Builders of plasma and UV-cure tools need a high-voltage power supply for magnetrons. It feeds two 3 kW tubes that are controlled separately, or one 6 kW tube from both outputs. It lies on rails in the tool's frame and runs for whole shifts. The tool commands it over a bus or signal lines. A fitter connects it once and a technician opens it for service, so opening the cover must cut the high voltage.

The tool fixes these connections:
- push-pull high-voltage plugs for M16 panel sockets, 10 kV
- M6 earth lugs
- pluggable blocks: 7 poles at 7.62 mm (mains and filament outputs), 3 at 5.08 mm (auxiliary 230 V), 2 x 10 at 3.81 mm (signals)
- two 9-pin D-sub bus plugs
- two water hoses with R1/8 male studs, tightened to 8 N m

It is a mid-priced product: cost matters, but a stopped tool costs the buyer more. The maker builds industrial electronics. It has sheet-metal, machining, winding, potting and board-assembly shops, and regular suppliers of castings, extrusions, mouldings, plating, cable and catalogue components.

| Target | Limit |
|---|---|
| Yearly volume | 400 |
| Each output | 7.2 to 7.5 kV DC, up to 0.54 A |
| Open output | 10 kV at most |
| Mains | 400 V three-phase, ±10%, 20 A a line at most |
| Height | 3 rack units, 133.35 mm |
| Width x length, with projections | 570 x 630 mm |
| Mass | 18 kg |
| Cooling water | 4 l/min at 20 to 30 °C, 6 bar; test 10 bar |
| Water temperature rise | 5 K at most |
| Air | 5 to 40 °C |
| Enclosure | IP20 |
| Earth bond | 0.1 ohm at most at 25 A |

## Design

**What the tubes and the mains ask**

Two outputs of 7.5 kV and 0.54 A make 8.1 kW. I allow 8.6 kW of input. With mains 10% low that is 8600 / (1.73 x 360) = 13.8 A a line, or about 15 A with a rectifier's distorted current. The worst cases are low mains at full current, high mains with an open output, full heat with water at 30 °C, and a fitter's spanner on the water ports.

A magnetron holds its own voltage almost constant. Two tubes on one output would share current badly, because the one with the lower knee takes most of it. Each output therefore gets its own converter and its own regulation.

A mains-frequency transformer is the simple alternative. Volts per turn and per core area go with frequency times flux: 4.44 x 50 x 1.5 = 333 at 50 Hz, against 4 x 100,000 x 0.14 = 56,000 for ferrite at 100 kHz. The iron would need some 170 times the product of turns and area, which is hopeless at 18 kg. I rectify the mains to a link of about 540 V and chop it at 100 kHz.

**Two lanes and a middle street**

Stacking the channels fails on height, since two transformers of 78 mm make 156 mm. In line they fail on length: one channel's boards and plate span 377 mm, so two need 754 mm. They lie side by side, 250 mm apart.

Mains enters near the middle of the connector panel. It runs rearward between the lanes through fuses, filter, contactor, rectifier, bypass contactor and choke. Each lane then runs forward again: inverter board, transistors, transformer, high-voltage rectifiers, output board, socket. The voltage rises towards the socket, and the three-phase path and the high voltage keep apart. The water ports are in a side wall, away from the plugs.

**7.5 kV within three rack units**

Each transformer has 18 primary turns and three secondary sections of 110. At 10% low mains the link gives 486 x 330 / 18 = 8.9 kV before drops, which leaves 1.4 kV for them at 7.5 kV. One large secondary would put the whole voltage on one rectifier. Three sections give each bridge 2.5 kV, or 2.8 kV at the trip level, and 5 kV bridges are catalogue parts.

The centre leg is 26 mm across, 531 mm² in area. At 10% high mains and no load its flux is 622 / (4 x 100,000 x 18 x 0.000531) = 0.163 T; hot MnZn ferrite saturates near 0.35 T.

The height adds up from below: cold plate top at 37 mm, core 78, cushion 2, clamp 4, screw head 4. That is 125 mm, and the cover's underside is at 131. The 80 mm clamp posts set the cushion's squeeze, so the screws cannot crush the ferrite.

**Heat into the water**

Input less output is 500 W; I size the cooling for 900 W. The tool brings water, and the heat needs it: air alone, warming by 10 K, would take about 270 m³/h, and finned sinks would take height that the transformers need. Water at 4 l/min carries 279 W/K, so 900 W warms it by 3.2 K.

One 6061 plate, 160 x 380 x 15 mm, carries the transistors, transformers and rectifiers of both channels. Drilled water channels would need plugs, each a possible leak beside live parts. I bond one bent copper tube, 10 x 1 mm, into a groove in the underside instead. Its only joints are the two brazed ends. At 10 bar the tube wall sees 1 x 8 / (2 x 1) = 4 MPa.

A brass bracket takes the spanner's 8 N m to two floor studs 64 mm apart, so the tube does not twist. Two 92 mm fans, one a lane, move air over the boards and windings.

**Keeping 8 kV from earth and from hands**

At nominal mains an open output would charge to 566 x 330 / 18 = 10.4 kV, and at 10% high mains to 11.4 kV, over the limit, so an overvoltage trip is essential. It should leave 8.4 kV.

The windings are cast in epoxy under vacuum, with 4 mm of solid insulation between primary and secondary. The output boards stand on 35 mm insulating spacers, with cathode copper 30 mm from the screws. That rules out a middle post.

An acetal striker under the cover holds a guarded switch shut. The end rows of cover screws lie 11.5 and 13 mm from their edges, so the cover takes all its screws only one way round, with the striker over its switch.

**A case that conducts at its seams**

A folded tray would make the fitter work down into a box. I use a flat floor, two walls, two end panels and a flat cover, so the inside is built on an open plate. All are bare 5052: 2 mm for floor and cover, 1.5 mm for the rest. Countersunk M3 screws at 44.5 mm pitch pull the bare sheets together; the cover has 46 round its rim.

At 400 a year, turret punching and press-brake bending need no dedicated dies. They ask for one inside radius, relief at the corners and, between vent slots, webs no thinner than the sheet. Vent slots are 2 mm wide with at least 2 mm between rows.

**Other processes and bought parts**

- The cold plate is sawn and milled; its tapped holes stay clear of the groove.
- The tube is bent at one radius, 20 mm, with straights between bends.
- Fittings and striker are turned. The glass-epoxy bobbin is turned, then milled for its lead slot.
- The bracket and core clamps are laser-cut; the bracket is then bent.
- The polycarbonate fuse cap is milled, as 400 a year hardly repays a mould. Its 4.5 mm pocket clears fuse holders that stand 4 mm proud.
- Core halves are pressed, fired and ground on the mating faces.

Semiconductors, filter, choke, contactors, fans, switches, connectors and fasteners are bought.

**Building order**

1. Press studs, nuts and standoffs into the sheets, and tie the two signal looms to the floor.
2. Braze tube, fittings and bracket, bond the tube into the plate, leak-test, and screw the cooler down.
3. Fit filter, contactors, choke and interlock switch, then rectifiers and bench-tested transformers.
4. Fit the inverter boards with their transistors already soldered in, then the output and filament boards.
5. Fit the connector panel, lay the auxiliary mains wires, then fit the control board over them.
6. Add bus board, fan panel, walls and remaining wiring. Close the cover, then test.

**Check against the brief**

- Volume, 400 a year: met; the sheet and machined pieces need no dies of their own, though the pressed cores do.
- Output: to be tested. I estimate 0.58 to 0.61 A at 7.5 kV with mains 10% low; the transformer's leakage inductance decides, and must be measured first.
- Open output: to be tested; 8.4 kV expected, and it depends on the trip.
- Line current: about 15 A by calculation, 16 on the line that also feeds the filaments, under 20; to be tested.
- Height: met at nominal size, 133 mm; only 0.35 mm is left for sheet and bending tolerances and the floor's sag between the rails, so the sag is to be calculated and the height measured on the first cases.
- Width and length: met, 510 x 568 mm over fittings, earth studs and fan screws, against 570 x 630.
- Mass: estimated at 14.4 kg with wires, under 18; to be weighed.
- Water rise: met by calculation, 3.2 K at 900 W, under 5.
- Water pressure: the tube sees 4 MPa, and annealed copper yields at some 30 MPa; the brazed joints are to be tested at 10 bar.
- Air at 40 °C: to be tested.
- IP20: met with the plugs in; vent slots are 2 mm wide and fan holes 5.2 mm, under the 12.5 mm limit.
- Earth bond: to be tested.
- Connections: provided as listed.
- One 6 kW tube: to be tested; how the two regulators share it has to be worked out.
- Whole shifts, bus and signal commands: to be tested; the life of fans and capacitors is still to be calculated.
- Cover interlock: not met at the rear edge, nor at the side over the water ports. Tilted about its front edge, a stiff cover rises 542 / 47 = 11.5 mm at the rear before the switch opens; one that bends, with its front screws still in, rises further, and so does the port side with the screws opposite still in. A second striker and switch in the rear corner by the water ports would watch both edges, but the tube and the fan panel's flange leave 22 mm of floor there, and the switch is 28 mm wide. With the front and port-side screws still in, the other rear corner would also bend up and hardly lift either striker. Before release, the second switch's seat and wiring and a stiffer cover have to be worked out; the model has none of these.
- Cost: not costed; parts and shop hours are still to be priced.

Fuse holders, filter, the mains contactor's inlet and the 24 V supply stay live with the cover off until the plugs are pulled. Filter and mains contactor therefore have finger-safe clamps. The receptacles on the fuse holders are fully insulated. The auxiliary header's soldered joints still need shrunk sleeves, which the model lacks. The filament board, which carries the 24 V supply, is still open to fingers. That I do not accept: before release it must get a fixed insulating guard, which the model does not have. Its height over the board's parts, its openings for the plugs and a way for the fans' air have to be worked out. The link and output capacitors also hold charge once the mains is cut; bleed resistors, not in the model yet, must be sized before release.

Some weak spots stay open. A 100 N side push on an earth stud, or on the striker of a lifted cover, takes the sheet to an estimated 0.85 to 0.9 of yield; the studs need a backing plate and the striker a wider foot. Without a middle post, an output board gives about 1.2 mm under 30 N at a terminal, so it needs thicker laminate.

design.py (build123d, millimetres) builds the pieces and their assembly, and ends with product, the parts list, where each made piece names the folder of its shop programs. Its other words: bodies: what moves as one, the first standing still; joins: how the copies of a body hold; joints: a tree, each at 0 in the pose drawn; order: each copy with the way it comes from, and how far; show: about six seconds of the product at work; yearly: how many are made in a year; spec: the ratings, loads, sizes and flows of such a product; harnesses: wires and cables with their ends, holds and runs, cut to length. Part 1 of 2:

FILE: design.py
"""Two-channel magnetron power supply, 7.5 kV and 8.1 kW, cooled by water and air."""
from math import cos, radians, sin, tan

from build123d import *


def row(count, pitch):
    return [(i - (count - 1) / 2) * pitch for i in range(count)]


def around(centres, offsets):
    return [(a + u, b + v) for a, b in centres for u, v in offsets]


def of_channel(nets, n):
    return " ".join(net if net in ("+24V", "GND") else f"{net}_{n}" for net in nets.split())


# Ratings of one channel
LINK_VOLTS, HERTZ, OUTPUT_VOLTS, OUTPUT_AMPS = 540, 100_000, 7500, 0.54
PRIMARY_TURNS, SECTION_TURNS, SECTION_VOLTS, SECTION_AMPS = 18, 110, OUTPUT_VOLTS / 3, 0.67
PRIMARY_AMPS = SECTION_AMPS * 3 * SECTION_TURNS / PRIMARY_TURNS
LINK_AMPS, LINE_AMPS = 9, 15  # at mains 10% low; each line feeds both channels
PEAK_VOLTS = 8400  # where the overvoltage trip leaves an open output

# Case
L, W, H = 542, 504, 133
MID = H / 2
LID_T, T, BEND_R = 2, 1.5, 1.5
BEND = T + BEND_R
WALL_H = H - 2 * LID_T
WALL_FLANGE, PANEL_FLANGE = 16, 18
PANEL_W = W - 2 * T
SLIT_X, SLIT_W, SLIT_DEPTH = 252, 2, 6.5
CORNER_RELIEF = 1
SCREW_PITCH, SCREW_EDGE = 44.5, 8.5
FRONT_EDGE, REAR_EDGE = 11.5, 13  # unlike, so that the cover takes its screws one way round only
SINK_D, LID_HOLE, WALL_HOLE, NUT_HOLE = 6.72, 3.8, 4.6, 4.2  # for ISO 10642 M3 and its clinch nut
SLOT_L, SLOT_W, SLOT_PITCH, ROW_PITCH, ROWS = 14.5, 2, 23.2, 4, 23
VENT_TOP, SIDE_VENT_X = 109, -219
COLUMN_OFFSET, COLUMN_PITCH, COLUMN_SLOTS = 48, 6, 11

# Connector panel: places are (y, z)
VENTS = (184, -86)
MIDDLE = sum(VENTS) / 2
LANES = (MIDDLE + 125, MIDDLE - 125)  # middle of each channel
HV_SOCKETS, HV_HOLE = [(y - 27, 105) for y in VENTS], 16.2
EARTH_STUDS, EARTH_HOLE = [(y - 46, 105) for y in VENTS] + [(-4, 37)], 8.7  # for an M6 clinch nut
CAP_AT, CAP_SIZE, CAP_T, CAP_R = (53.5, 94), (59, 55), 6, 4
CAP_POCKET, CAP_DEPTH, CAP_HOLE = (54, 30), 4.5, 3.4
CAP_SCREWS = [(u, v) for u in (-23.5, 23.5) for v in (-21, 21)]
LINE_FUSES = [(CAP_AT[0] + y, CAP_AT[1] + 6.5 * (-1) ** i) for i, y in enumerate(row(3, -18))]  # staggered for a socket spanner
AUX_FUSE, FUSE_HOLE = (-178.5, 17.5), 12.8
MAINS_AT, MAINS_CUT, MAINS_SCREW, MAINS_PITCH = (50, 39), (53, 20), (31.5, 10), 7.62
AUX_AT, AUX_CUT, AUX_SCREW, AUX_PITCH = (-205, 18), (17, 12), (13.5, 4.5), 5.08
SIGNAL_Y, SIGNAL_SIZE, SIGNAL_PITCH, SIGNAL_ROWS = -219.5, (39.5, 25), 3.81, (7, 17)
BUS_Y, BUS_Z, DSUB_OFFSET, JACK_PITCH, JACK_HOLE = -196.5, 116, 27.5, 25, 3.2
DSUBS = [(BUS_Y + s * DSUB_OFFSET, BUS_Z) for s in (1, -1)]
DSUB_CUT = (19, 10.4, 2.5)  # width at the middle, height, corner radius
DIP_AT, DIP_CUT, KEY_L = (BUS_Y, BUS_Z - 1.5), (21.5, 6.5), 2
HV_THREAD, HV_DEPTH, FUSE_THREAD, FUSE_DEPTH, HEADER_DEPTH, HEADER_SEAT, JACK_D = 16, 34, 12.5, 42, 16, 3, 2.85
FLAT = 0.8  # keeps a socket or fuse holder from turning in its hole
EARTH_PROUD, EARTH_CLINCH_H, EARTH_NUT_H, LOCK_T = 23, 4, 5.2, 0.7
LUG_DEPTH = T + EARTH_CLINCH_H + EARTH_NUT_H

# Water circuit
PORTS, PORT_Z, GROMMET_HOLE = (196, 226), 27, 22
FITTING_D, FITTING_L, FITTING_PROUD, FITTING_CHAMFER = 13, 28, 6, 0.5
PORT_D, PORT_PITCH, PORT_DEPTH, PORT_BORE = 9.73, 0.907, 9, 8.8  # G1/8, ISO 228; an R1/8 stud seals in the thread
TUBE_D, TUBE_WALL, TUBE_R, SOCKET_D, SOCKET_DEPTH = 10, 1, 20, 10.1, 10
PLATE_X, PLATE_W, PLATE_L, PLATE_T, LOOP_X, GROOVE_D = 55, 160, 380, 15, 85, 10.4
PLATE_Z = PORT_Z - TUBE_D / 2
DECK = PLATE_Z + PLATE_T  # top of the cold plate, and underside of the large boards
TUBE_END, TUBE_CROSS, TUBE_TURN = -W / 2 - FITTING_PROUD + FITTING_L - SOCKET_DEPTH, (-198, -172), 228
BRACKET_AT, BRACKET_W, BRACKET_H, BRACKET_FOOT = (sum(PORTS) / 2, -234), 80, 38, 22
BRACKET_HOLES, BRACKET_BORE, BRACKET_R, FOOT_T, M4_CLEAR = [(x, 12) for x in (-32, 32)], 13.2, 2, 2, 4.5

# Transformers
CORE_X, CORE_L, CORE_W, CORE_H, CORE_BACK, CORE_WINDOW, CORE_LEG = 55, 92, 26.5, 39, 11, 72, 26
CORE_TOP = DECK + 2 * CORE_H
COIL_H = 2 * (CORE_H - CORE_BACK) - 1  # the halves close whatever the firing's scatter
FORMER_BORE, FORMER_D, PRIMARY_D, PRIMARY_H = 27, 29, 38, 44  # two layers, so that both tails leave at the top
PRIMARY_Z = (COIL_H - PRIMARY_H) / 2
BOBBIN_BORE, BOBBIN_ROOT, BOBBIN_D, SECONDARY_D, JACKET_D, SECTION_H, SECTION_PITCH = 42, 46, 60, 58, 66, 12, 16
BOBBIN_H = COIL_H - 2.5  # resin covers the end that is at the highest voltage
SECTIONS = [(COIL_H - SECTION_H) / 2 + z for z in row(3, SECTION_PITCH)]
LEAD_SLOT_W, LEAD_SLOT_DEPTH = 3, 6.5  # each section's sleeved start leaves through the flange under it
CLAMP_SPAN, CLAMP_SIZE, CLAMP_T, CLAMP_R, CUSHION_T = 104, (20, 116), 4, 3, 2
POST_H, POST_STUD = 2 * CORE_H + CUSHION_T, 8

# Parts on the cold plate and the floor
LEGS, LEG_HALF, FET_X, FET_REACH, FET_T, FET_PITCH, PAD_T = (-30, 30), 9.5, 118, 25, 5, 5.45, 1
FET_ROW = [leg + s * LEG_HALF for leg in LEGS for s in (-1, 1)]
FETS = [(FET_X, lane + y) for lane in LANES for y in FET_ROW]
RECTIFIER_AT, THERMOSTAT_AT, RESISTOR_AT = (LOOP_X, MIDDLE), (LOOP_X, 105), (88, -5)
STACK_X, STACK_ROW, STACK_SIZE, STACK_FEET, STACK_POLE = -10, row(3, -42), (25, 24, 30), [(0, -16), (0, 16)], 7
STACKS = [(STACK_X, lane + y) for lane in LANES for y in STACK_ROW]
STACK_SCREWS = around(STACKS, STACK_FEET)
RESISTOR_FEET = [(0, -32.5), (0, 32.5)]
RESISTOR_SCREWS = around([RESISTOR_AT], RESISTOR_FEET)
CLAMP_SCREWS = [(CORE_X, y + s * CLAMP_SPAN / 2) for y in LANES for s in (-1, 1)]
PLATE_SCREWS = around([(LOOP_X, MIDDLE)], [(x, y) for x in (-90, 40) for y in (-35, 35)] + [(0, -155), (0, 155)])
FILTER_AT, MAINS_CONTACTOR_AT, CONTACTOR_AT, CHOKE_AT = (-150, 39), (-55, 39), (163, 34), (222, 34)
FILTER_FEET = [(x, y) for x in (-40, 40) for y in (-42, 42)]
CHOKE_FEET = [(x, y) for x in (-20, 20) for y in (-42, 42)]
CONTACTOR_FEET, INTERLOCK_FEET = [(0, -34), (0, 34)], [(0, -22), (0, 22)]
FILTER_SIZE, MAINS_CONTACTOR_SIZE, CHOKE_H, CONTACTOR_H = (110, 68, 50), (58, 45, 54), 70, 48
INTERLOCK_W, INTERLOCK_H, GUARD_H, GUARD_BORE, PLUNGER_D, PLUNGER_H = 28, 50, 5, 8, 6, 3
BRIDGE_H, RESISTOR_H, THERMOSTAT_H, WASHER_T, LUG_T = 10, 11, 12, 0.5, 1
STRIKER_AT, STRIKER_D, STRIKER_L, STRIKER_TAP, STRIKER_DRILL = (-224, 180), 20, WALL_H - INTERLOCK_H, 11, 14
TIP_L, TIP_CHAMFER, TAPER_L = GUARD_H + 1, 1, 12
AUX_EARTH = (-200, -215)
BRIDGE = (22, 5, 4)  # length, width, height of a cable-tie bridge
TIES = {"a1": (-147, -110, 90), "a2": (-89.5, 5, 90), "a3": (-89.5, 72, 90), "a4": (-122, 108, 0), "a5": (-152, 165, 90),
        "a6": (-50, 108, 0), "a7": (45, 108, 0), "a8": (140, 108, 0), "a9": (200, 195, 90),
        "b1": (-95, -180, 0), "b2": (20, -180, 0), "b3": (140, -180, 0), "b4": (187, -125, 90), "b5": (187, -35, 90)}

# Boards: origin (on the front edge), size, holes
BOARD_T, BOARD_R, BOARD_HOLE = 1.6, 2, 3.2
LANE_SHIFT = -15  # of the inverter and output boards' middles from their channel's
INVERTERS, INVERTER_SIZE = [(139, y) for y in LANES], (100, 150)
INVERTER_HOLES = [(x, y) for x in (14, 95) for y in (-85.5, 55.5)]
OUTPUTS, OUTPUT_SIZE = [(-138, y) for y in LANES], (100, 140)
OUTPUT_HOLES = [(x, y) for x in (5, 95) for y in (-80, 50)]  # the screws stand 30 from copper at cathode voltage
CONTROL_AT, CONTROL_SIZE = (-L / 2 + 2.5, -204), (130, 84)
CONTROL_HOLES = [(x, y) for x in (25, 125) for y in (-26, 37.5)]
FILAMENT_AT, FILAMENT_SIZE, FILAMENT_Z = (-240, -80), (82, 136), 12
FILAMENT_HOLES = [(x, y) for x in (5, 77) for y in (-63, 63)]
BUS_AT, BUS_SIZE, DSUB_AXIS = (-L / 2 + KEY_L, BUS_Y), (45, 88), 6.3
PINS_X, PIN_HOLE, DSUB_LOCK_X = FET_X + FET_REACH - INVERTERS[0][0], 1.5, 8.6
DRIVE_NETS, SENSE_NETS = "+24V GND OFF PEAK GND L2 H2 L1 H1 CHARGED", "GND AMPS VOLTS"
FILAMENT_NETS, BUS_NETS = "+24V GND ZERO FIRE1 FIRE2 HEAT1 HEAT2 GND", "+3V3 GND TX RX SDA SCL"
LOOM_NETS = f"{of_channel(DRIVE_NETS, 1)} {of_channel(SENSE_NETS, 1)} {of_channel(SENSE_NETS, 2)} LOOP SAFE COIL BYPASS"

UP = (Align.CENTER, Align.CENTER, Align.MIN)
DOWN = (Align.CENTER, Align.CENTER, Align.MAX)
FLIP = Rot(180, 0, 0)
FRONT = Plane((-L / 2, 0, 0), x_dir=(0, -1, 0), z_dir=(-1, 0, 0)).location
NEAR = Plane.XZ.offset(W / 2).location
REAR, FAR = Rot(0, 0, 180) * FRONT, Rot(0, 0, 180) * NEAR


def facing(places):
    """Places (y, z) as seen from outside the connector panel."""
    return [(-y, z) for y, z in places]


def vent_field(middle, columns, keep=lambda u, z: True):
    """Middles of staggered slots."""
    slots = [(u, VENT_TOP - r * ROW_PITCH) for r in range(ROWS) for u in row(columns - r % 2, SLOT_PITCH)]
    return [(middle + u, z) for u, z in slots if keep(u, z)]


LONG_ROW, END_ROW = row(12, SCREW_PITCH), row(11, SCREW_PITCH)
SIDE_ROW = row(3, SCREW_PITCH)
RIM = [(x, s * (W / 2 - SCREW_EDGE)) for s in (-1, 1) for x in LONG_ROW] + [(x, y) for x in (FRONT_EDGE - L / 2, L / 2 - REAR_EDGE) for y in END_ROW]
WALL_SCREWS = [(s * (L / 2 - SCREW_EDGE), MID + z) for s in (-1, 1) for z in SIDE_ROW]
SIDE_SLOTS = vent_field(SIDE_VENT_X, 3)
FRONT_SLOTS = [p for y in VENTS for p in vent_field(-y, 5, lambda u, z: u <= 0 or z <= VENT_TOP - 6 * ROW_PITCH)]
FRONT_SLOTS += [(s * COLUMN_OFFSET - CAP_AT[0], VENT_TOP - i * COLUMN_PITCH) for s in (-1, 1) for i in range(COLUMN_SLOTS)]
HEADER_SCREWS = [(y + s * u, z + v) for (y, z), (u, v) in ((MAINS_AT, MAINS_SCREW), (AUX_AT, AUX_SCREW)) for s in (-1, 1)]
FACE_NUTS = around([CAP_AT], CAP_SCREWS) + HEADER_SCREWS
JACKS = around(DSUBS, [(u, 0) for u in row(2, JACK_PITCH)])
SIGNAL_AT = (SIGNAL_Y, DECK + BOARD_T + SIGNAL_SIZE[1] / 2)
FRONT_HOLES = {EARTH_HOLE: EARTH_STUDS, NUT_HOLE: FACE_NUTS, JACK_HOLE: JACKS}
FLATTED_HOLES = {HV_HOLE: HV_SOCKETS, FUSE_HOLE: LINE_FUSES + [AUX_FUSE]}
FRONT_WINDOWS = {MAINS_AT: MAINS_CUT, AUX_AT: AUX_CUT, DIP_AT: DIP_CUT, SIGNAL_AT: (SIGNAL_SIZE[0] + 1, SIGNAL_SIZE[1] + 1)}
FAN, FAN_T, FAN_HOLE, GRILLE_PITCH = 92, 25, 5.2, 7
FANS = [(y, MID) for y in LANES]
FAN_SCREWS = [(u, v) for u in row(2, 82.5) for v in row(2, 82.5)]
GRILLE = [(u, v) for u in row(12, GRILLE_PITCH) for v in row(12, GRILLE_PITCH) if u * u + v * v < (FAN / 2 - 3) ** 2]
SPACERS = around(INVERTERS, INVERTER_HOLES) + around(OUTPUTS, OUTPUT_HOLES) + around([CONTROL_AT], CONTROL_HOLES)
STANDOFFS = around([FILAMENT_AT], FILAMENT_HOLES)
FOOT_STUDS = [p for at, feet in ((BRACKET_AT, BRACKET_HOLES), (FILTER_AT, FILTER_FEET), (CHOKE_AT, CHOKE_FEET),
                                 (CONTACTOR_AT, CONTACTOR_FEET), (MAINS_CONTACTOR_AT, CONTACTOR_FEET), (STRIKER_AT, INTERLOCK_FEET))
              for p in around([at], feet)] + [AUX_EARTH]
FLOOR_HOLES = {3: SPACERS, 4: FOOT_STUDS, 4.2: STANDOFFS, 7.1: PLATE_SCREWS}
PLATE_TAPS = {3: FETS + RESISTOR_SCREWS + STACK_SCREWS, 4: CLAMP_SCREWS + [RECTIFIER_AT, THERMOSTAT_AT]}
TUBE_PATH = [(PORTS[0], TUBE_END), (PORTS[0], TUBE_CROSS[0]), (LOOP_X - TUBE_R, TUBE_CROSS[0]), (LOOP_X - TUBE_R, TUBE_TURN),
             (LOOP_X + TUBE_R, TUBE_TURN), (LOOP_X + TUBE_R, TUBE_CROSS[1]), (PORTS[1], TUBE_CROSS[1]), (PORTS[1], TUBE_END)]


# ---- Case. Walls and panels have their outer face at z = 0, and y is the height.
def flange(edge, length, width, holes, inset):
    """A flange turned inward along y = edge, with holes for clinch nuts."""
    with BuildPart() as part:
        with BuildSketch(Plane.YZ):
            with Locations((edge - BEND, -BEND)):
                Circle(BEND)
                Circle(BEND_R, mode=Mode.SUBTRACT)
                Rectangle(BEND, BEND, align=Align.MIN, mode=Mode.INTERSECT)
            with Locations((edge, -BEND)):
                Rectangle(T, width - BEND, align=Align.MAX)
        extrude(amount=length / 2, both=True)
        with BuildSketch(Plane.XZ.offset(-edge)):
            with Locations([(x, -inset) for x in holes]):
                Circle(NUT_HOLE / 2)
        extrude(amount=T, mode=Mode.SUBTRACT)
    return part.part


def make_far_wall():
    lip = flange(WALL_H / 2, 2 * SLIT_X - SLIT_W, WALL_FLANGE, LONG_ROW, SCREW_EDGE)
    with BuildPart() as part:
        with BuildSketch(Plane((0, MID, 0))):
            Rectangle(L, WALL_H)
            with GridLocations(0, WALL_H, 1, 2):
                Rectangle(2 * SLIT_X, 2 * BEND, mode=Mode.SUBTRACT)
            with GridLocations(2 * SLIT_X, WALL_H, 2, 2):
                SlotOverall(2 * SLIT_DEPTH, SLIT_W, rotation=90, mode=Mode.SUBTRACT)
        extrude(amount=-T)
        with Locations((0, MID)), PolarLocations(0, 2):
            add(lip)
        with Locations(WALL_SCREWS):
            CounterSinkHole(WALL_HOLE / 2, SINK_D / 2, T, 90)
    return part.part


def make_near_wall():
    plain = make_far_wall()
    with BuildPart() as part:
        add(plain)
        with BuildSketch():
            with Locations(SIDE_SLOTS):
                SlotOverall(SLOT_L, SLOT_W)
            with Locations([(x, PORT_Z) for x in PORTS]):
                Circle(GROMMET_HOLE / 2)
        extrude(amount=-T, mode=Mode.SUBTRACT)
    return part.part


def panel(openings, inset):
    """A shallow tray whose flanges lie inside walls, cover and floor."""
    notch = 2 * (BEND + CORNER_RELIEF)
    long = flange(WALL_H / 2, PANEL_W - notch, PANEL_FLANGE, END_ROW, inset)
    short = flange(PANEL_W / 2, WALL_H - notch, PANEL_FLANGE, SIDE_ROW, SCREW_EDGE)
    with BuildPart() as part:
        with BuildSketch():
            with Locations((0, MID)):
                Rectangle(PANEL_W - 2 * BEND, WALL_H - 2 * BEND)
                with GridLocations(PANEL_W, WALL_H, 2, 2):
                    Rectangle(notch, notch, mode=Mode.SUBTRACT)
            add(openings, mode=Mode.SUBTRACT)
        extrude(amount=-T)
        with Locations((0, MID)), PolarLocations(0, 2):
            add(long)
            add(short, rotation=(0, 0, 90))
    return part.part


def d_shape(width, height, radius):
    """Outline of a D-sub shell, IEC 60807-3: the flanks lean 10 degrees."""
    with BuildSketch() as sketch:
        Polygon(*d_corners(width, height), align=None)
        fillet(sketch.vertices(), radius)
    return sketch.sketch


def d_corners(width, height):
    lean = height / 2 * tan(radians(10))
    return [(u * (width / 2 + v * lean), v * height / 2) for u, v in ((1, -1), (1, 1), (-1, 1), (-1, -1))]


def flatted(d):
    with BuildSketch() as sketch:
        Circle(d / 2)
        with Locations((0, d / 2)):
            Rectangle(d, 2 * FLAT, mode=Mode.SUBTRACT)
    return sketch.sketch


def make_connector_panel():
    shapes = [(d_shape(*DSUB_CUT), DSUBS)] + [(flatted(d), places) for d, places in FLATTED_HOLES.items()]
    with BuildSketch() as openings:
        with Locations(FRONT_SLOTS):
            SlotOverall(SLOT_L, SLOT_W)
        for d, places in FRONT_HOLES.items():
            with Locations(facing(places)):
                Circle(d / 2)
        for at, size in FRONT_WINDOWS.items():
            with Locations(facing([at])):
                Rectangle(*size)
        for shape, places in shapes:
            with Locations(facing(places)):
                add(shape)
    return panel(openings.sketch, FRONT_EDGE)


def make_fan_panel():
    with BuildSketch() as openings:
        with Locations(around(FANS, GRILLE)):
            Circle(FAN_HOLE / 2)
        with Locations(around(FANS, FAN_SCREWS)):
            Circle(M4_CLEAR / 2)
    return panel(openings.sketch, REAR_EDGE)


def lid(screws):
    with BuildPart() as part:
        Box(L, W, LID_T, align=DOWN)
        with Locations(screws):
            CounterSinkHole(LID_HOLE / 2, SINK_D / 2, LID_T, 90)
    return part.part


def make_cover():
    return lid(RIM + [STRIKER_AT])


def hump(side):
    """Outside (1) or inside (-1) of a cable-tie bridge."""
    length, width, height = BRIDGE
    with BuildPart() as part:
        with BuildSketch(Plane.XZ):
            Trapezoid(length + side * LID_T * tan(radians(45 / 2)), height, 45, align=(Align.CENTER, Align.MIN))
        extrude(amount=width / 2, both=True)
    return part.part


def make_floor():
    plain, outside, inside = FLIP * lid(RIM), Pos(0, 0, LID_T) * hump(1), hump(-1)
    with BuildPart() as part:
        add(plain)
        for d, places in FLOOR_HOLES.items():
            with Locations(places):
                Hole(d / 2)
        with Locations([Location((x, y, 0), turn) for x, y, turn in TIES.values()]):
            add(outside)
            add(inside, mode=Mode.SUBTRACT)
    return part.part


def make_fuse_cap():
    with BuildPart() as part:
        with BuildSketch():
            RectangleRounded(*CAP_SIZE, CAP_R)
        extrude(amount=CAP_T)
        with BuildSketch():
            RectangleRounded(*CAP_POCKET, CAP_R)
        extrude(amount=CAP_DEPTH, mode=Mode.SUBTRACT)
        with Locations(CAP_SCREWS):
            Hole(CAP_HOLE / 2)
    return part.part


def make_striker():  # hangs from the cover and holds the interlock switch shut
    with BuildPart() as part:
        Cylinder(PLUNGER_D / 2, STRIKER_L, align=DOWN)
        chamfer(part.edges().sort_by(Axis.Z)[0], TIP_CHAMFER)
        Cylinder(STRIKER_D / 2, STRIKER_L - TIP_L - TAPER_L, align=DOWN)
        with Locations((0, 0, TIP_L - STRIKER_L)):
            Cone(PLUNGER_D / 2, STRIKER_D / 2, TAPER_L, align=UP)
        Hole(3 / 2, STRIKER_TAP)
        Hole(2.5 / 2, STRIKER_DRILL)
    return part.part


# ---- Water circuit
def tube_path():
    """Centre line of the water tube: two legs, joined by a half circle."""
    out, back = [(x, TUBE_TURN - TUBE_R) for x, _ in TUBE_PATH[3:5]]
    with BuildLine() as path:
        FilletPolyline(*TUBE_PATH[:3], out, radius=TUBE_R)
        ThreePointArc(out, (LOOP_X, TUBE_TURN), back)
        FilletPolyline(back, *TUBE_PATH[5:], radius=TUBE_R)
    return path.wire()


def make_water_tube():
    path = tube_path()
    with BuildPart() as part:
        with BuildSketch(Plane(TUBE_PATH[0], z_dir=(0, 1, 0))):
            Circle(TUBE_D / 2)
            Circle(TUBE_D / 2 - TUBE_WALL, mode=Mode.SUBTRACT)
        sweep(path=path)
    return part.part


def make_cold_plate():  # the tube's axis lies at z = 0
    path = tube_path()
    with BuildPart() as part:
        with Locations((PLATE_X, MIDDLE, -TUBE_D / 2)):
            Box(PLATE_W, PLATE_L, PLATE_T, align=UP)
        with BuildSketch(Plane.XZ.offset(-TUBE_END)):
            with Locations((PORTS[0], -GROOVE_D / 2)):
                SlotOverall(2 * GROOVE_D, GROOVE_D, rotation=90)
        sweep(path=path, mode=Mode.SUBTRACT)
        for d, places in {**PLATE_TAPS, M4_CLEAR: PLATE_SCREWS}.items():
            with Locations(places):
                Hole(d / 2)
    return part.part


def make_water_fitting():
    with BuildPart() as part:
        Cylinder(FITTING_D / 2, FITTING_L, align=DOWN)
        chamfer(part.edges().sort_by(Axis.Z)[-1], FITTING_CHAMFER)
        Hole(PORT_BORE / 2)
        Hole(PORT_D / 2, PORT_DEPTH)  # G1/8
        with Locations(Pos(0, 0, -FITTING_L) * FLIP):
            Hole(SOCKET_D / 2, SOCKET_DEPTH)
    return part.part


def make_port_bracket():  # takes the spanner's torque off the tube
    with BuildPart() as part:
        with BuildSketch(Plane.YZ) as section:
            Rectangle(BRACKET_FOOT, FOOT_T, align=Align.MIN)
            Rectangle(FOOT_T, BRACKET_H, align=Align.MIN)
            fillet(section.vertices().sort_by_distance((FOOT_T, FOOT_T))[0], BRACKET_R)
            fillet(section.vertices().sort_by_distance((0, 0))[0], BRACKET_R + FOOT_T)
        extrude(amount=BRACKET_W / 2, both=True)
        with Locations(BRACKET_HOLES):
            Hole(M4_CLEAR / 2)
        with Locations(Plane.XZ), Locations([(x - BRACKET_AT[0], PORT_Z - LID_T) for x in PORTS]):
            Hole(BRACKET_BORE / 2)
    return part.part


# ---- Transformer: three secondary sections round one primary
def ring(bore, d, height):
    with BuildPart() as part:
        Cylinder(d / 2, height, align=UP)
        Hole(bore / 2)
    return part.part


def make_core_half(height=CORE_H):
    with BuildPart() as part:
        Box(CORE_W, CORE_L, height, align=UP)
        with BuildSketch(Plane.XY.offset(CORE_BACK)):
            Circle(CORE_WINDOW / 2)
            Circle(CORE_LEG / 2, mode=Mode.SUBTRACT)
        extrude(amount=height, mode=Mode.SUBTRACT)
    return part.part


def make_former():
    return ring(FORMER_BORE, FORMER_D, COIL_H)


def make_primary():
    return ring(FORMER_D, PRIMARY_D, PRIMARY_H)


def make_secondary():
    return ring(BOBBIN_ROOT, SECONDARY_D, SECTION_H)


def make_bobbin():
    with BuildPart() as part:
        Cylinder(BOBBIN_D / 2, BOBBIN_H, align=UP)
        Hole(BOBBIN_BORE / 2)
        with BuildSketch(Plane.XZ):
            with Locations([(BOBBIN_ROOT / 2, z) for z in SECTIONS]):
                Rectangle(BOBBIN_D, SECTION_H, align=Align.MIN)
        revolve(axis=Axis.Z, mode=Mode.SUBTRACT)
        with Locations((-BOBBIN_D / 2, 0)):
            Box(2 * LEAD_SLOT_DEPTH, LEAD_SLOT_W, BOBBIN_H, align=UP, mode=Mode.SUBTRACT)
    return part.part


def windings():
    return [Pos(0, 0, PRIMARY_Z) * make_primary()] + [Pos(0, 0, z) * make_secondary() for z in SECTIONS]


def make_coil_jacket():  # cast in vacuum, so that no air is left between primary and secondary
    inserts = [make_bobbin(), *windings()]
    with BuildPart() as part:
        Cylinder(JACKET_D / 2, COIL_H, align=UP)
        Hole(FORMER_D / 2)
        add(inserts, mode=Mode.SUBTRACT)
    return part.part


def make_core_clamp():
    with BuildPart() as part:
        with BuildSketch():
            RectangleRounded(*CLAMP_SIZE, CLAMP_R)
        extrude(amount=CLAMP_T)
        with GridLocations(0, CLAMP_SPAN, 1, 2):
            Hole(M4_CLEAR / 2)
    return part.part


# ---- Boards
def board(size, holes, shift=0, pins=()):
    with BuildPart() as part:
        with BuildSketch(Plane((0, shift, 0))):
            RectangleRounded(*size, BOARD_R, align=(Align.MIN, Align.CENTER))
        extrude(amount=BOARD_T)
        for d, places in ((BOARD_HOLE, holes), (PIN_HOLE, pins)):
            if places:
                with Locations(places):
                    Hole(d / 2)
    return part.part


def make_inverter_board():
    return board(INVERTER_SIZE, INVERTER_HOLES, LANE_SHIFT, [(PINS_X, y + pin) for y in FET_ROW for pin in row(3, FET_PITCH)])


def make_output_board():
    return board(OUTPUT_SIZE, OUTPUT_HOLES, LANE_SHIFT)


def make_control_board():
    return board(CONTROL_SIZE, CONTROL_HOLES)


def make_filament_board():
    return board(FILAMENT_SIZE, FILAMENT_HOLES)


def make_bus_board():
    return board(BUS_SIZE, [(DSUB_LOCK_X, y - BUS_Y) for y, _ in JACKS])


# ---- Bought fasteners
def countersunk_screw(length):
    with BuildPart() as part:
        Cylinder(1.5, length, align=DOWN)
        Cone(1.5, 3.36, 1.86, align=DOWN)
        with BuildSketch():
            RegularPolygon(1, 6, major_radius=False)
        extrude(amount=-1.3, mode=Mode.SUBTRACT)
    return part.part


def pan_screw(d, length):
    head, high = {3: (5.6, 2.4), 4: (8, 3.1)}[d]
    with BuildPart() as part:
        Cylinder(head / 2, high, align=UP)
        fillet(part.edges().sort_by(Axis.Z)[-1], high / 2)
        Cylinder(d / 2, length, align=DOWN)
        with Locations((0, 0, high)), PolarLocations(0, 2, angular_range=180):
            Box(d, d / 5, high / 2, align=DOWN, mode=Mode.SUBTRACT)
    return part.part


def cap_screw(length):
    with BuildPart() as part:
        Cylinder(3.5, 4, align=UP)
        Cylinder(2, length, align=DOWN)
        with BuildSketch(Plane.XY.offset(4)):
            RegularPolygon(1.5, 6, major_radius=False)
        extrude(amount=-2.2, mode=Mode.SUBTRACT)
    return part.part


def hexagon(flats, height, d, depth=None):
    """A nut, or a spacer that is tapped to a depth from both ends."""
    with BuildPart() as part:
        with BuildSketch():
            RegularPolygon(flats / 2, 6, major_radius=False)
        extrude(amount=height)
        with Locations((0, 0, height), FLIP):
            Hole(d / 2, depth)
    return part.part


def clamp_post():
    with BuildPart() as part:
        with BuildSketch():
            RegularPolygon(3.5, 6, major_radius=False)
        extrude(amount=POST_H)
        Cylinder(2, POST_STUD, align=DOWN)
        with Locations((0, 0, POST_H)):
            Hole(2, POST_STUD)
    return part.part


def clinch_nut(d, body, height, shank):
    with BuildPart() as part:
        Cylinder(body / 2, height, align=UP)
        Cylinder(shank / 2, 0.9, align=DOWN)
        Hole(d / 2)
    return part.part


def lock_washer(bore, d, thickness):  # DIN 6798 A, pressed flat
    with BuildPart() as part:
        Cylinder(d / 2, thickness, align=UP)
        Hole(bore / 2)
        with PolarLocations(d / 2, 12):
            Box(d / 5, 0.5, thickness, align=UP, mode=Mode.SUBTRACT)
    return part.part


def rod(d, length, align=UP):
    with BuildPart() as part:
        Cylinder(d / 2, length, align=align)
    return part.part


def jack_post():  # 4-40 UNC
    with BuildPart() as part:
        with BuildSketch():
            RegularPolygon(2.4, 6, major_radius=False)
        extrude(amount=4.8)
        Cylinder(JACK_D / 2, 6, align=DOWN)
        with Locations((0, 0, 4.8)):
            Hole(JACK_D / 2, 4)
    return part.part


def grommet():
    with BuildPart() as part:
        with Locations((0, 0, 3)):
            Cylinder(14.5, T + 6, align=DOWN)
        fillet(part.edges().filter_by(GeomType.CIRCLE), 2)
        with BuildSketch():
            Circle(15)
            Circle(GROMMET_HOLE / 2, mode=Mode.SUBTRACT)
        extrude(amount=-T, mode=Mode.SUBTRACT)
        Hole(FITTING_D / 2)
    return part.part


# ---- Bought panel parts: the panel's outer face is z = 0
def header(face, cut, screw, poles, pitch, pocket, drop):
    """Feed-through header for a pluggable terminal block with screw flanges."""
    proud = face[2]
    with BuildPart() as part:
        Box(*face, align=UP)
        fillet(part.edges().filter_by(Axis.Z), 1)
        with GridLocations(0, face[1], 1, 2):
            Box(cut[0], 3, proud, align=UP, mode=Mode.SUBTRACT)
        Box(cut[0] - 0.4, cut[1] - 0.4, HEADER_DEPTH, align=DOWN)
        with Locations([(x, -drop, -3) for x in row(poles, pitch)]):
            Box(*pocket, proud + 3, align=UP, mode=Mode.SUBTRACT)
            Box(1, pocket[1] / 4, proud, align=UP)
        with Locations([(s * screw[0], screw[1], proud) for s in (-1, 1)]):
            CounterBoreHole(1.7, 3, proud - HEADER_SEAT)
        with Locations([(s * screw[0], -drop - 2, proud) for s in (-1, 1)]):
            Hole(1.5, proud - 1)
    return part.part


def signal_header():  # two rows of ten at 3.81
    with BuildPart() as part:
        Box(*SIGNAL_SIZE, 22, align=DOWN)
        with GridLocations(SIGNAL_PITCH, 15.2, 10, 2):
            Box(2.8, 6.5, 7, align=DOWN, mode=Mode.SUBTRACT)
            with Locations((0, 0, -7)):
                Box(0.8, 0.8, 5, align=UP)
        with Locations([(x, y) for x in (-15, -3.5, 3.5, 15) for y in (-2.3, 2.3)]):
            Hole(1, 4)
    return part.part


def dsub(male):  # DE-9, IEC 60807-3, right-angled; its flange lies behind the panel
    shell, hollow = d_shape(17.1, 9.2, 2.6) if male else d_shape(15.7, 7.9, 2.3), d_shape(16.3, 8.4, 2.2)
    with BuildPart() as part:
        Box(30.8, 2 * DSUB_AXIS, 12.5, align=DOWN)
        with GridLocations(JACK_PITCH, 0, 2, 1):
            Hole(JACK_D / 2, 6)
        extrude(shell, 6, dir=(0, 0, 1))
        if male:
            extrude(hollow, 6, dir=(0, 0, 1), mode=Mode.SUBTRACT)
        with Locations([(x, y) for n, y in ((5, 1.42), (4, -1.42)) for x in row(n, 2.77)]):
            Cylinder(0.5, 5 if male else 6, align=UP, mode=Mode.ADD if male else Mode.SUBTRACT)
    return part.part


def address_switch():  # eight piano keys
    with BuildPart() as part:
        Box(21.9, 9.6, 11, align=DOWN)
        with GridLocations(2.54, 0, 8, 1):
            Box(1.5, 2, KEY_L, align=UP)
    return part.part


def bushing(d, proud, thread, depth, socket=0):
    """A high-voltage socket or a fuse holder: a head, and a threaded barrel behind the panel."""
    barrel = flatted(thread)
    with BuildPart() as part:
        Cylinder(d / 2, proud, align=UP)
        chamfer(part.edges().sort_by(Axis.Z)[-1], proud / 4)
        extrude(barrel, depth, dir=(0, 0, -1))
        with Locations((0, 0, proud)):
            if socket:
                CounterBoreHole(2.5, socket / 2, 14, 32)
            else:
                Box(9, 1.4, 1.5, align=DOWN, mode=Mode.SUBTRACT)
    return part.part


# ---- Bought units inside
def fan_frame():
    with BuildPart() as part:
        with BuildSketch():
            RectangleRounded(FAN, FAN, 5)
            Circle(FAN / 2 - 2, mode=Mode.SUBTRACT)
            with Locations(FAN_SCREWS):
                Circle(4.3 / 2, mode=Mode.SUBTRACT)
        extrude(amount=-FAN_T)
        with BuildSketch(Plane.XY.offset(-FAN_T)):
            Circle(17)
            Rectangle(FAN - 2, 4)
            Rectangle(4, FAN - 2)
        extrude(amount=3)
        with Locations((0, 0, -FAN_T)):
            Cylinder(4, 18, align=UP)
    return part.part


def fan_rotor():
    with BuildPart() as part:
        with Locations((0, 0, -12)):
            Cylinder(17, 19.8)
            with PolarLocations(28.5, 7):
                Box(27, 22, 1.2, rotation=(45, 0, 0))
        with Locations((0, 0, -FAN_T)):
            Cylinder(4.05, 18.1, align=UP, mode=Mode.SUBTRACT)
    return part.part


def block(size, foot=None, holes=(), d=M4_CLEAR):
    """A cased unit on a flat foot."""
    with BuildPart() as part:
        Box(*size, align=UP)
        fillet(part.edges().filter_by(Axis.Z), 2)
        if foot:
            Box(*foot, FOOT_T, align=UP)
        for at in holes:
            with Locations(at):
                Hole(d / 2)
    return part.part


def link_choke():
    core = block((30, 66, 58), (56, 96), CHOKE_FEET)
    with BuildPart() as part:
        add(core)
        with BuildSketch(Plane.XY.offset(13)):
            RectangleRounded(54, 44, 10)
        extrude(amount=33)
        with Locations((0, 0, CHOKE_H)):
            Box(24, 60, CHOKE_H - 58, align=DOWN)
    return part.part


def interlock_switch():  # its plunger lies sunk in a conical guard, whose bore lets the striker's tip in
    body = block((INTERLOCK_W, INTERLOCK_W, INTERLOCK_H), (18, 56), INTERLOCK_FEET)
    with BuildPart() as part:
        add(body)
        with Locations((0, 0, INTERLOCK_H + GUARD_H)):
            Cone(INTERLOCK_W / 2 - 0.5, GUARD_BORE / 2 + 0.5, GUARD_H, align=DOWN)
            Hole(GUARD_BORE / 2, GUARD_H + PLUNGER_H)
    return part.part


def insulator():
    with BuildPart() as part:
        with Locations((5, 0)):
            Box(25, 18.5, PAD_T, align=UP)
        Hole(1.6)
    return part.part


def transistor():  # TO-247, its legs bent down to the board
    with BuildPart() as part:
        with Locations((4.3, 0)):
            Box(21, 15.9, FET_T, align=UP)
        Hole(1.8)
        with Locations([(FET_REACH + 0.3, y, 3) for y in row(3, FET_PITCH)]):
            Box(11, 1.2, 0.6, align=(Align.MAX, Align.CENTER, Align.MAX))
            Box(0.6, 1.2, 4 + PAD_T, align=(Align.MAX, Align.CENTER, Align.MAX))
    return part.part


def thermostat():
    with BuildPart() as part:
        with BuildSketch():
            RegularPolygon(8.5, 6, major_radius=False)
        extrude(amount=4)
        Cylinder(8, THERMOSTAT_H, align=UP)
        Cylinder(2, 6, align=DOWN)
    return part.part


def front(at, out=0):
    return FRONT * Pos(-at[0], at[1], out)


if __name__ == "__main__":
    nut, screw, board_screw, short_screw = clinch_nut(3, 6.3, 1.5, NUT_HOLE), countersunk_screw(6), pan_screw(3, 8), pan_screw(3, 12)
    earth_nut, core, secondary = hexagon(10, EARTH_NUT_H, 6), make_core_half(), make_secondary()
    fuse_holder = bushing(15, 4, FUSE_THREAD, FUSE_DEPTH)
    sides = [wall * Pos(at) for wall in (NEAR, FAR) for at in WALL_SCREWS]
    coils = [Pos(CORE_X, y, DECK + CORE_BACK) for y in LANES]
    assembly = Compound(children=[
        Pos() * make_floor(),  # Floor-1
        NEAR * make_near_wall(),  # Near wall-1
        FAR * make_far_wall(),  # Far wall-1
        FRONT * make_connector_panel(),  # Connector panel-1
        REAR * make_fan_panel(),  # Fan panel-1
        Pos(0, 0, H) * make_cover(),  # Cover-1
        *[Pos(*at, H - LID_T - T) * FLIP * nut for at in RIM],  # Top nut
        *[Pos(*at, LID_T + T) * nut for at in RIM],  # Bottom nut
        *[at * Pos(0, 0, -2 * T) * FLIP * nut for at in sides],  # Side nut
        *[front(at, -T) * FLIP * nut for at in FACE_NUTS],  # Face nut
        *[Pos(*at, H) * screw for at in RIM],  # Cover screw
        *[Pos(at) * FLIP * screw for at in RIM],  # Floor screw
        *[at * screw for at in sides],  # Side screw
        *[Pos(at) * rod(3, 8) for at in SPACERS],  # Spacer stud
        *[Pos(at) * rod(4, 10) for at in FOOT_STUDS],  # Foot stud
        *[Pos(*at, LID_T + FOOT_T) * hexagon(7, 3.2, 4) for at in FOOT_STUDS[:-1]],  # Foot nut
        Pos(*AUX_EARTH, LID_T) * lock_washer(4.3, 8, WASHER_T),  # Auxiliary earth washer-1
        Pos(*AUX_EARTH, LID_T + WASHER_T + LUG_T) * hexagon(7, 3.2, 4),  # Auxiliary earth nut-1
        *[Pos(at) * ring(3, 4.2, FILAMENT_Z) for at in STANDOFFS],  # Board standoff
        *[Pos(at) * ring(4, 7.1, PLATE_Z) for at in PLATE_SCREWS],  # Plate standoff
        *[Pos(*at, LID_T) * hexagon(7, DECK - LID_T, 3, 8) for at in SPACERS],  # Spacer

        Pos(0, 0, PORT_Z) * make_cold_plate(),  # Cold plate-1
        Pos(0, 0, PORT_Z) * make_water_tube(),  # Water tube-1
        *[NEAR * Pos(x, PORT_Z, FITTING_PROUD) * make_water_fitting() for x in PORTS],  # Water fitting
        Pos(*BRACKET_AT, LID_T) * make_port_bracket(),  # Port bracket-1
        *[NEAR * Pos(x, PORT_Z) * grommet() for x in PORTS],  # Grommet
        *[Pos(*at, DECK) * cap_screw(25) for at in PLATE_SCREWS],  # Plate screw

        *[Pos(CORE_X, y, DECK) * core for y in LANES],  # Core half
        *[Pos(CORE_X, y, CORE_TOP) * FLIP * core for y in LANES],  # Core half
        *[at * make_former() for at in coils],  # Former
        *[at * Pos(0, 0, PRIMARY_Z) * make_primary() for at in coils],  # Primary
        *[at * make_bobbin() for at in coils],  # Bobbin
        *[at * Pos(0, 0, z) * secondary for at in coils for z in SECTIONS],  # Secondary
        *[at * make_coil_jacket() for at in coils],  # Coil jacket
        *[Pos(CORE_X, y, CORE_TOP) * block((20, CORE_L, CUSHION_T)) for y in LANES],  # Core cushion
        *[Pos(CORE_X, y, CORE_TOP + CUSHION_T) * make_core_clamp() for y in LANES],  # Core clamp
        *[Pos(*at, DECK) * clamp_post() for at in CLAMP_SCREWS],  # Clamp post
        *[Pos(*at, DECK + POST_H + CLAMP_T) * cap_screw(10) for at in CLAMP_SCREWS],  # Clamp screw

        *[Pos(*at, DECK) * insulator() for at in FETS],  # Insulator
        *[Pos(*at, DECK + PAD_T) * transistor() for at in FETS],  # Transistor
        *[Pos(*at, DECK + PAD_T + FET_T) * ring(3.2, 7, WASHER_T) for at in FETS],  # Transistor washer
        *[Pos(*at, DECK + PAD_T + FET_T + WASHER_T) * short_screw for at in FETS],  # Transistor screw
        *[Pos(*at, DECK) * block(STACK_SIZE, (25, 40), STACK_FEET, BOARD_HOLE) for at in STACKS],  # HV bridge
        *[Pos(*at, DECK + FOOT_T) * board_screw for at in STACK_SCREWS],  # Bridge screw
        Pos(*RECTIFIER_AT, DECK) * block((28.5, 28.5, BRIDGE_H), holes=[(0, 0)], d=5.3),  # Mains rectifier-1
        Pos(*RECTIFIER_AT, DECK + BRIDGE_H) * ring(4.3, 9, WASHER_T),  # Rectifier washer-1
        Pos(*RECTIFIER_AT, DECK + BRIDGE_H + WASHER_T) * cap_screw(20),  # Rectifier screw-1
        Pos(*RESISTOR_AT, DECK) * block((34, 56, RESISTOR_H), (34, 73), RESISTOR_FEET, BOARD_HOLE),  # Precharge resistor-1
        *[Pos(*at, DECK + FOOT_T) * board_screw for at in RESISTOR_SCREWS],  # Resistor screw
        Pos(*THERMOSTAT_AT, DECK) * thermostat(),  # Thermal switch-1
        Pos(*FILTER_AT, LID_T) * block(FILTER_SIZE, (100, 96), FILTER_FEET),  # Mains filter-1
        Pos(*CHOKE_AT, LID_T) * link_choke(),  # Link choke-1
        Pos(*CONTACTOR_AT, LID_T) * block((36, 52, CONTACTOR_H), (20, 80), CONTACTOR_FEET),  # Contactor-1
        Pos(*MAINS_CONTACTOR_AT, LID_T) * block(MAINS_CONTACTOR_SIZE, (20, 80), CONTACTOR_FEET),  # Mains contactor-1
        Pos(*STRIKER_AT, LID_T) * interlock_switch(),  # Interlock switch-1
        Pos(*STRIKER_AT, LID_T + INTERLOCK_H) * rod(PLUNGER_D, PLUNGER_H, DOWN),  # Interlock plunger-1
        Pos(*STRIKER_AT, H - LID_T) * make_striker(),  # Striker-1
        Pos(*STRIKER_AT, H) * countersunk_screw(12),  # Striker screw-1

        *[Pos(*at, DECK) * make_inverter_board() for at in INVERTERS],  # Inverter board
        *[Pos(*at, DECK) * make_output_board() for at in OUTPUTS],  # Output board
        Pos(*CONTROL_AT, DECK) * make_control_board(),  # Control board-1
        Pos(*FILAMENT_AT, FILAMENT_Z) * make_filament_board(),  # Filament board-1
        Pos(*BUS_AT, BUS_Z - DSUB_AXIS - BOARD_T) * make_bus_board(),  # Bus board-1
        *[Pos(*at, DECK + BOARD_T) * board_screw for at in SPACERS],  # Board screw
        *[Pos(*at, FILAMENT_Z + BOARD_T) * board_screw for at in STANDOFFS],  # Board screw

        *[front(at) * bushing(18, 6, HV_THREAD, HV_DEPTH, 12.5) for at in HV_SOCKETS],  # HV socket
        *[front(at, -T) * FLIP * Rot(0, 0, 30) * hexagon(19, 3, HV_THREAD) for at in HV_SOCKETS],  # HV socket nut
        *[front(at) * fuse_holder for at in LINE_FUSES],  # Line fuse
        front(AUX_FUSE) * fuse_holder,  # Auxiliary fuse-1
        *[front(at, -T) * FLIP * Rot(0, 0, 30) * hexagon(14.5, 3, FUSE_THREAD) for at in LINE_FUSES + [AUX_FUSE]],  # Holder nut
        *[front(at, EARTH_PROUD) * rod(6, 45, DOWN) for at in EARTH_STUDS],  # Earth stud
        *[front(at) * ring(6.4, 12, 1.6) for at in EARTH_STUDS],  # Earth washer
        *[front(at, 1.6) * earth_nut for at in EARTH_STUDS],  # Outer earth nut
        *[front(at, -T) * FLIP * clinch_nut(6, 11, EARTH_CLINCH_H, EARTH_HOLE) for at in EARTH_STUDS],  # Earth clinch nut
        *[front(at, -T - EARTH_CLINCH_H) * FLIP * earth_nut for at in EARTH_STUDS],  # Inner earth nut
        *[front(at, -LUG_DEPTH - LUG_T) * FLIP * lock_washer(6.4, 11, LOCK_T) for at in EARTH_STUDS],  # Lock washer
        *[front(at, -LUG_DEPTH - LUG_T - LOCK_T) * FLIP * earth_nut for at in EARTH_STUDS],  # Lug nut
        front(MAINS_AT) * header((70, 30, 10), MAINS_CUT, MAINS_SCREW, 7, MAINS_PITCH, (5.6, 13), 3),  # Mains header-1
        front(AUX_AT) * header((34.5, 17.5, 6), AUX_CUT, AUX_SCREW, 3, AUX_PITCH, (5.2, 8.5), 0),  # Auxiliary header-1
        *[front(at, HEADER_SEAT) * board_screw for at in HEADER_SCREWS],  # Header screw
        front(SIGNAL_AT) * signal_header(),  # Signal header-1
        front(DSUBS[0], -T) * dsub(True),  # Bus plug-1
        front(DSUBS[1], -T) * dsub(False),  # Bus socket-1
        *[front(at) * jack_post() for at in JACKS],  # Jack post
        front(DIP_AT, -KEY_L) * address_switch(),  # Address switch-1
        front(CAP_AT) * make_fuse_cap(),  # Fuse cap-1
        *[front(at, CAP_T) * pan_screw(3, 10) for at in FACE_NUTS[:4]],  # Cap screw
        *[REAR * Pos(*at, -T) * fan_frame() for at in FANS],  # Fan
        *[REAR * Pos(*at, -T) * fan_rotor() for at in FANS],  # Fan rotor
        *[REAR * Pos(at) * pan_screw(4, 35) for at in around(FANS, FAN_SCREWS)],  # Fan screw
        *[REAR * Pos(*at, -T - FAN_T) * FLIP * hexagon(7, 5, 4) for at in around(FANS, FAN_SCREWS)],  # Fan nut
    ])


def copies(name, last, first=1):
    return [f"{name}-{i}" for i in range(first, last + 1)]


def put(what, way=(0, 0, 1), travel=140):
    return {"put": [what] if isinstance(what, str) else what, "from": way, "travel": travel}


def made(material, finish, *names):
    return {name: {"folder": name.lower().replace(" ", "_"), "material": material, "finish": finish} for name in names}


def standard(size, *names):
    return {name: {"bought": size, "finish": "zinc steel"} for name in names}


def unit(name, finish, grams, **more):
    return {"bought": name, "finish": finish, "grams": grams, **more}


def thread(male, d, pitch, start, end):
    return {"male": male, "d": d, "pitch": pitch, "from": [0, 0, start], "to": [0, 0, end]}


PX, NX, PY, NY, PZ, NZ = (1, 0, 0), (-1, 0, 0), (0, 1, 0), (0, -1, 0), (0, 0, 1), (0, 0, -1)
RIM_NUTS = {"Near wall-1": (12, 1), "Far wall-1": (24, 13), "Connector panel-1": (35, 25), "Fan panel-1": (46, 36)}
CLINCHED = {sheet: {NZ: copies("Top nut", *span), PZ: copies("Bottom nut", *span)} for sheet, span in RIM_NUTS.items()}
CLINCHED["Connector panel-1"] |= {PY: copies("Side nut", 3), NY: copies("Side nut", 12, 10), PX: copies("Face nut", 8) + copies("Earth clinch nut", 3)}
CLINCHED["Fan panel-1"] |= {PY: copies("Side nut", 6, 4), NY: copies("Side nut", 9, 7)}
CLINCHED["Floor-1"] = {NZ: copies("Spacer stud", 20) + copies("Foot stud", 17) + copies("Board standoff", 4) + copies("Plate standoff", 6)}


def clinch(sheet):
    return [{"put": [sheet]}] + [put(parts, way, 25) for way, parts in CLINCHED[sheet].items()]


def transformer(n):
    """Wound, cast, closed and tested on the bench, then set on the plate."""
    primary = {"group": f"primary {n}", "steps": [{"put": [f"Former-{n}"]}, {"put": [f"Primary-{n}"], "in_place": "wound"}]}
    coil = {"group": f"coil {n}", "steps": [{"put": [f"Bobbin-{n}"]}, {"put": copies("Secondary", 3 * n, 3 * n - 2), "in_place": "wound"},
                                            put(f"@primary {n}"), {"put": [f"Coil jacket-{n}"], "in_place": "poured"}]}
    whole = {"group": f"transformer {n}", "steps": [{"put": [f"Core half-{n}"]}, put(f"@coil {n}"), put(f"Core half-{n + 2}")]}
    return [primary, coil, whole, *map(put, (f"@transformer {n}", f"Core cushion-{n}", f"Core clamp-{n}"))]


def inverter(n):
    """The transistors are soldered in on the bench, in a jig."""
    return [{"group": f"inverter {n}", "steps": [{"put": [f"Inverter board-{n}"]}, put(copies("Transistor", 4 * n, 4 * n - 3))]}, put(f"@inverter {n}")]


# ---- Wiring
def end(copy, by, at, out=PZ, **more):
    return {"on": copy, "by": by, "at": at, "out": out, **more}


def on_top(copy, by, at, z, dx=0, dy=0, **more):
    return end(copy, by, (at[0] + dx, at[1] + dy, z), **more)


def behind(copy, by, at, depth, dy=0, dz=0, out=PX, **more):
    return end(copy, by, (depth - L / 2, at[0] + dy, at[1] + dz), out, **more)


def plug(copy, ref):
    return {"board": copy, "ref": ref}


def mains_pin(n, **more):  # L1, L2, L3, two filament outputs, N, PE
    return behind("Mains header-1", "ferrule", MAINS_AT, HEADER_DEPTH, (4 - n) * MAINS_PITCH, **more)


def mains_pole(n, side, **more):
    return on_top("Mains contactor-1", "ferrule", MAINS_CONTACTOR_AT, LID_T + MAINS_CONTACTOR_SIZE[2], 22 * side, (2.5 - n) * POLE_PITCH, **more)


def earth_lug(n, out):
    return behind(f"Earth stud-{n}", "ring M6", EARTH_STUDS[n - 1], LUG_DEPTH, out=out, row=PX)


def ties(letter):
    return {name: {"tie": "Floor-1", "at": (x, y, LID_T + BRIDGE[2] + 3), "along": PY if turn else PX}
            for name, (x, y, turn) in TIES.items() if name[0] == letter}


def braided(*way):
    return {"via": way, "cover": "braid"}


def harness(name, ends, runs, wires, **more):
    return {"name": name, "after": "Floor screw-1", "ends": ends, "runs": runs, "wires": wires, **more}


def loom(name, ends, runs, wires, holds):
    """Tied to the bare floor, and plugged in when the boards are there."""
    ends = {key: place | {"after": "Floor screw-1"} for key, place in ends.items()}
    return harness(name, ends, runs, wires, holds=holds, after="Plate standoff-1")


def lead(name, a, b, way, *wires):
    """Wires (net, kind, amps) from pin to pin; the way is a length and the points that they pass."""
    return harness(name, {"a": a, "b": b}, [["a", *way, "b"]], [[net, f"a.{i}", f"b.{i}", *rest] for i, (net, *rest) in enumerate(wires, 1)])

def signals(nets, to, n=0, first=0):
    """Wires from the control board's plug to a board of channel n."""
    pairs = zip((of_channel(nets, n) if n else nets).split(), nets.split())
    kinds = {"+24V": ("AWG24 PTFE red", 0.7), "+3V3": ("AWG24 PTFE orange", 0.1), "GND": ("AWG24 PTFE black", 0.7)}
    return [[a if a == b else f"{a}>{b}", f"control.{first + i}", f"{to}.{i}", *kinds.get(b, ["AWG24 PTFE white"])]
            for i, (a, b) in enumerate(pairs, 1)]


def phase(n):
    fuse, (y, z), kind = f"Line fuse-{n}", LINE_FUSES[n - 1], PHASES[n]
    return [lead(f"Line {n}", mains_pin(n), behind(fuse, SPADE, (y, z), FUSE_DEPTH, dz=-4), [(100, 92, 105)[n - 1], (-226, y, 56), (-203, y, z - 22)], (f"L{n}", kind, LINE_AMPS)),
            lead(f"Fused line {n}", behind(fuse, SPADE, (y, z), FUSE_DEPTH, dz=4),
                 on_top("Mains filter-1", "ferrule", FILTER_AT, FILTER_TOP, -35, 12 * (2 - n)), [(72, 60, 70)[n - 1]], (f"L{n} fused", kind, LINE_AMPS))]


def stage(n, k):
    """Section k of the secondary feeds a bridge, and this a capacitor of the output board. Silicone covers the joints."""
    i, leads = 3 * (n - 1) + k, []
    start, finish = (180, (SECTION_H - SECTION_PITCH) / 2), ((140, 195, 220)[k], SECTION_H / 2)
    for j, (s, (angle, z)) in enumerate(zip((1, -1), sorted([start, finish]))):
        ac, dc = [on_top(f"HV bridge-{i + 1}", "solder", STACKS[i], DECK + STACK_SIZE[2], u * STACK_POLE, s * STACK_POLE) for u in (1, -1)]
        out = (cos(radians(angle)), sin(radians(angle)), 0)
        tail = on_top(f"Coil jacket-{n}", "lead", (CORE_X, LANES[n - 1]), DECK + CORE_BACK + SECTIONS[k] + z,
                      out[0] * JACKET_D / 2, out[1] * JACKET_D / 2, out=out)  # the secondary's own tail, drawn from where it leaves the resin
        leads += [lead(f"Secondary lead {i + 1}{'AB'[j]}", tail, ac, [35 + 25 * abs(k - 1)], (f"S{k + 1}{'AB'[j]}", f"{HIGH} white", SECTION_AMPS)),
                  lead(f"Stage lead {i + 1}{'AB'[j]}", dc, plug(f"Output board-{n}", f"J{2 * k + j + 1}"), [62], (f"N{k + j}", f"{HIGH} red", OUTPUT_AMPS))]
    return leads
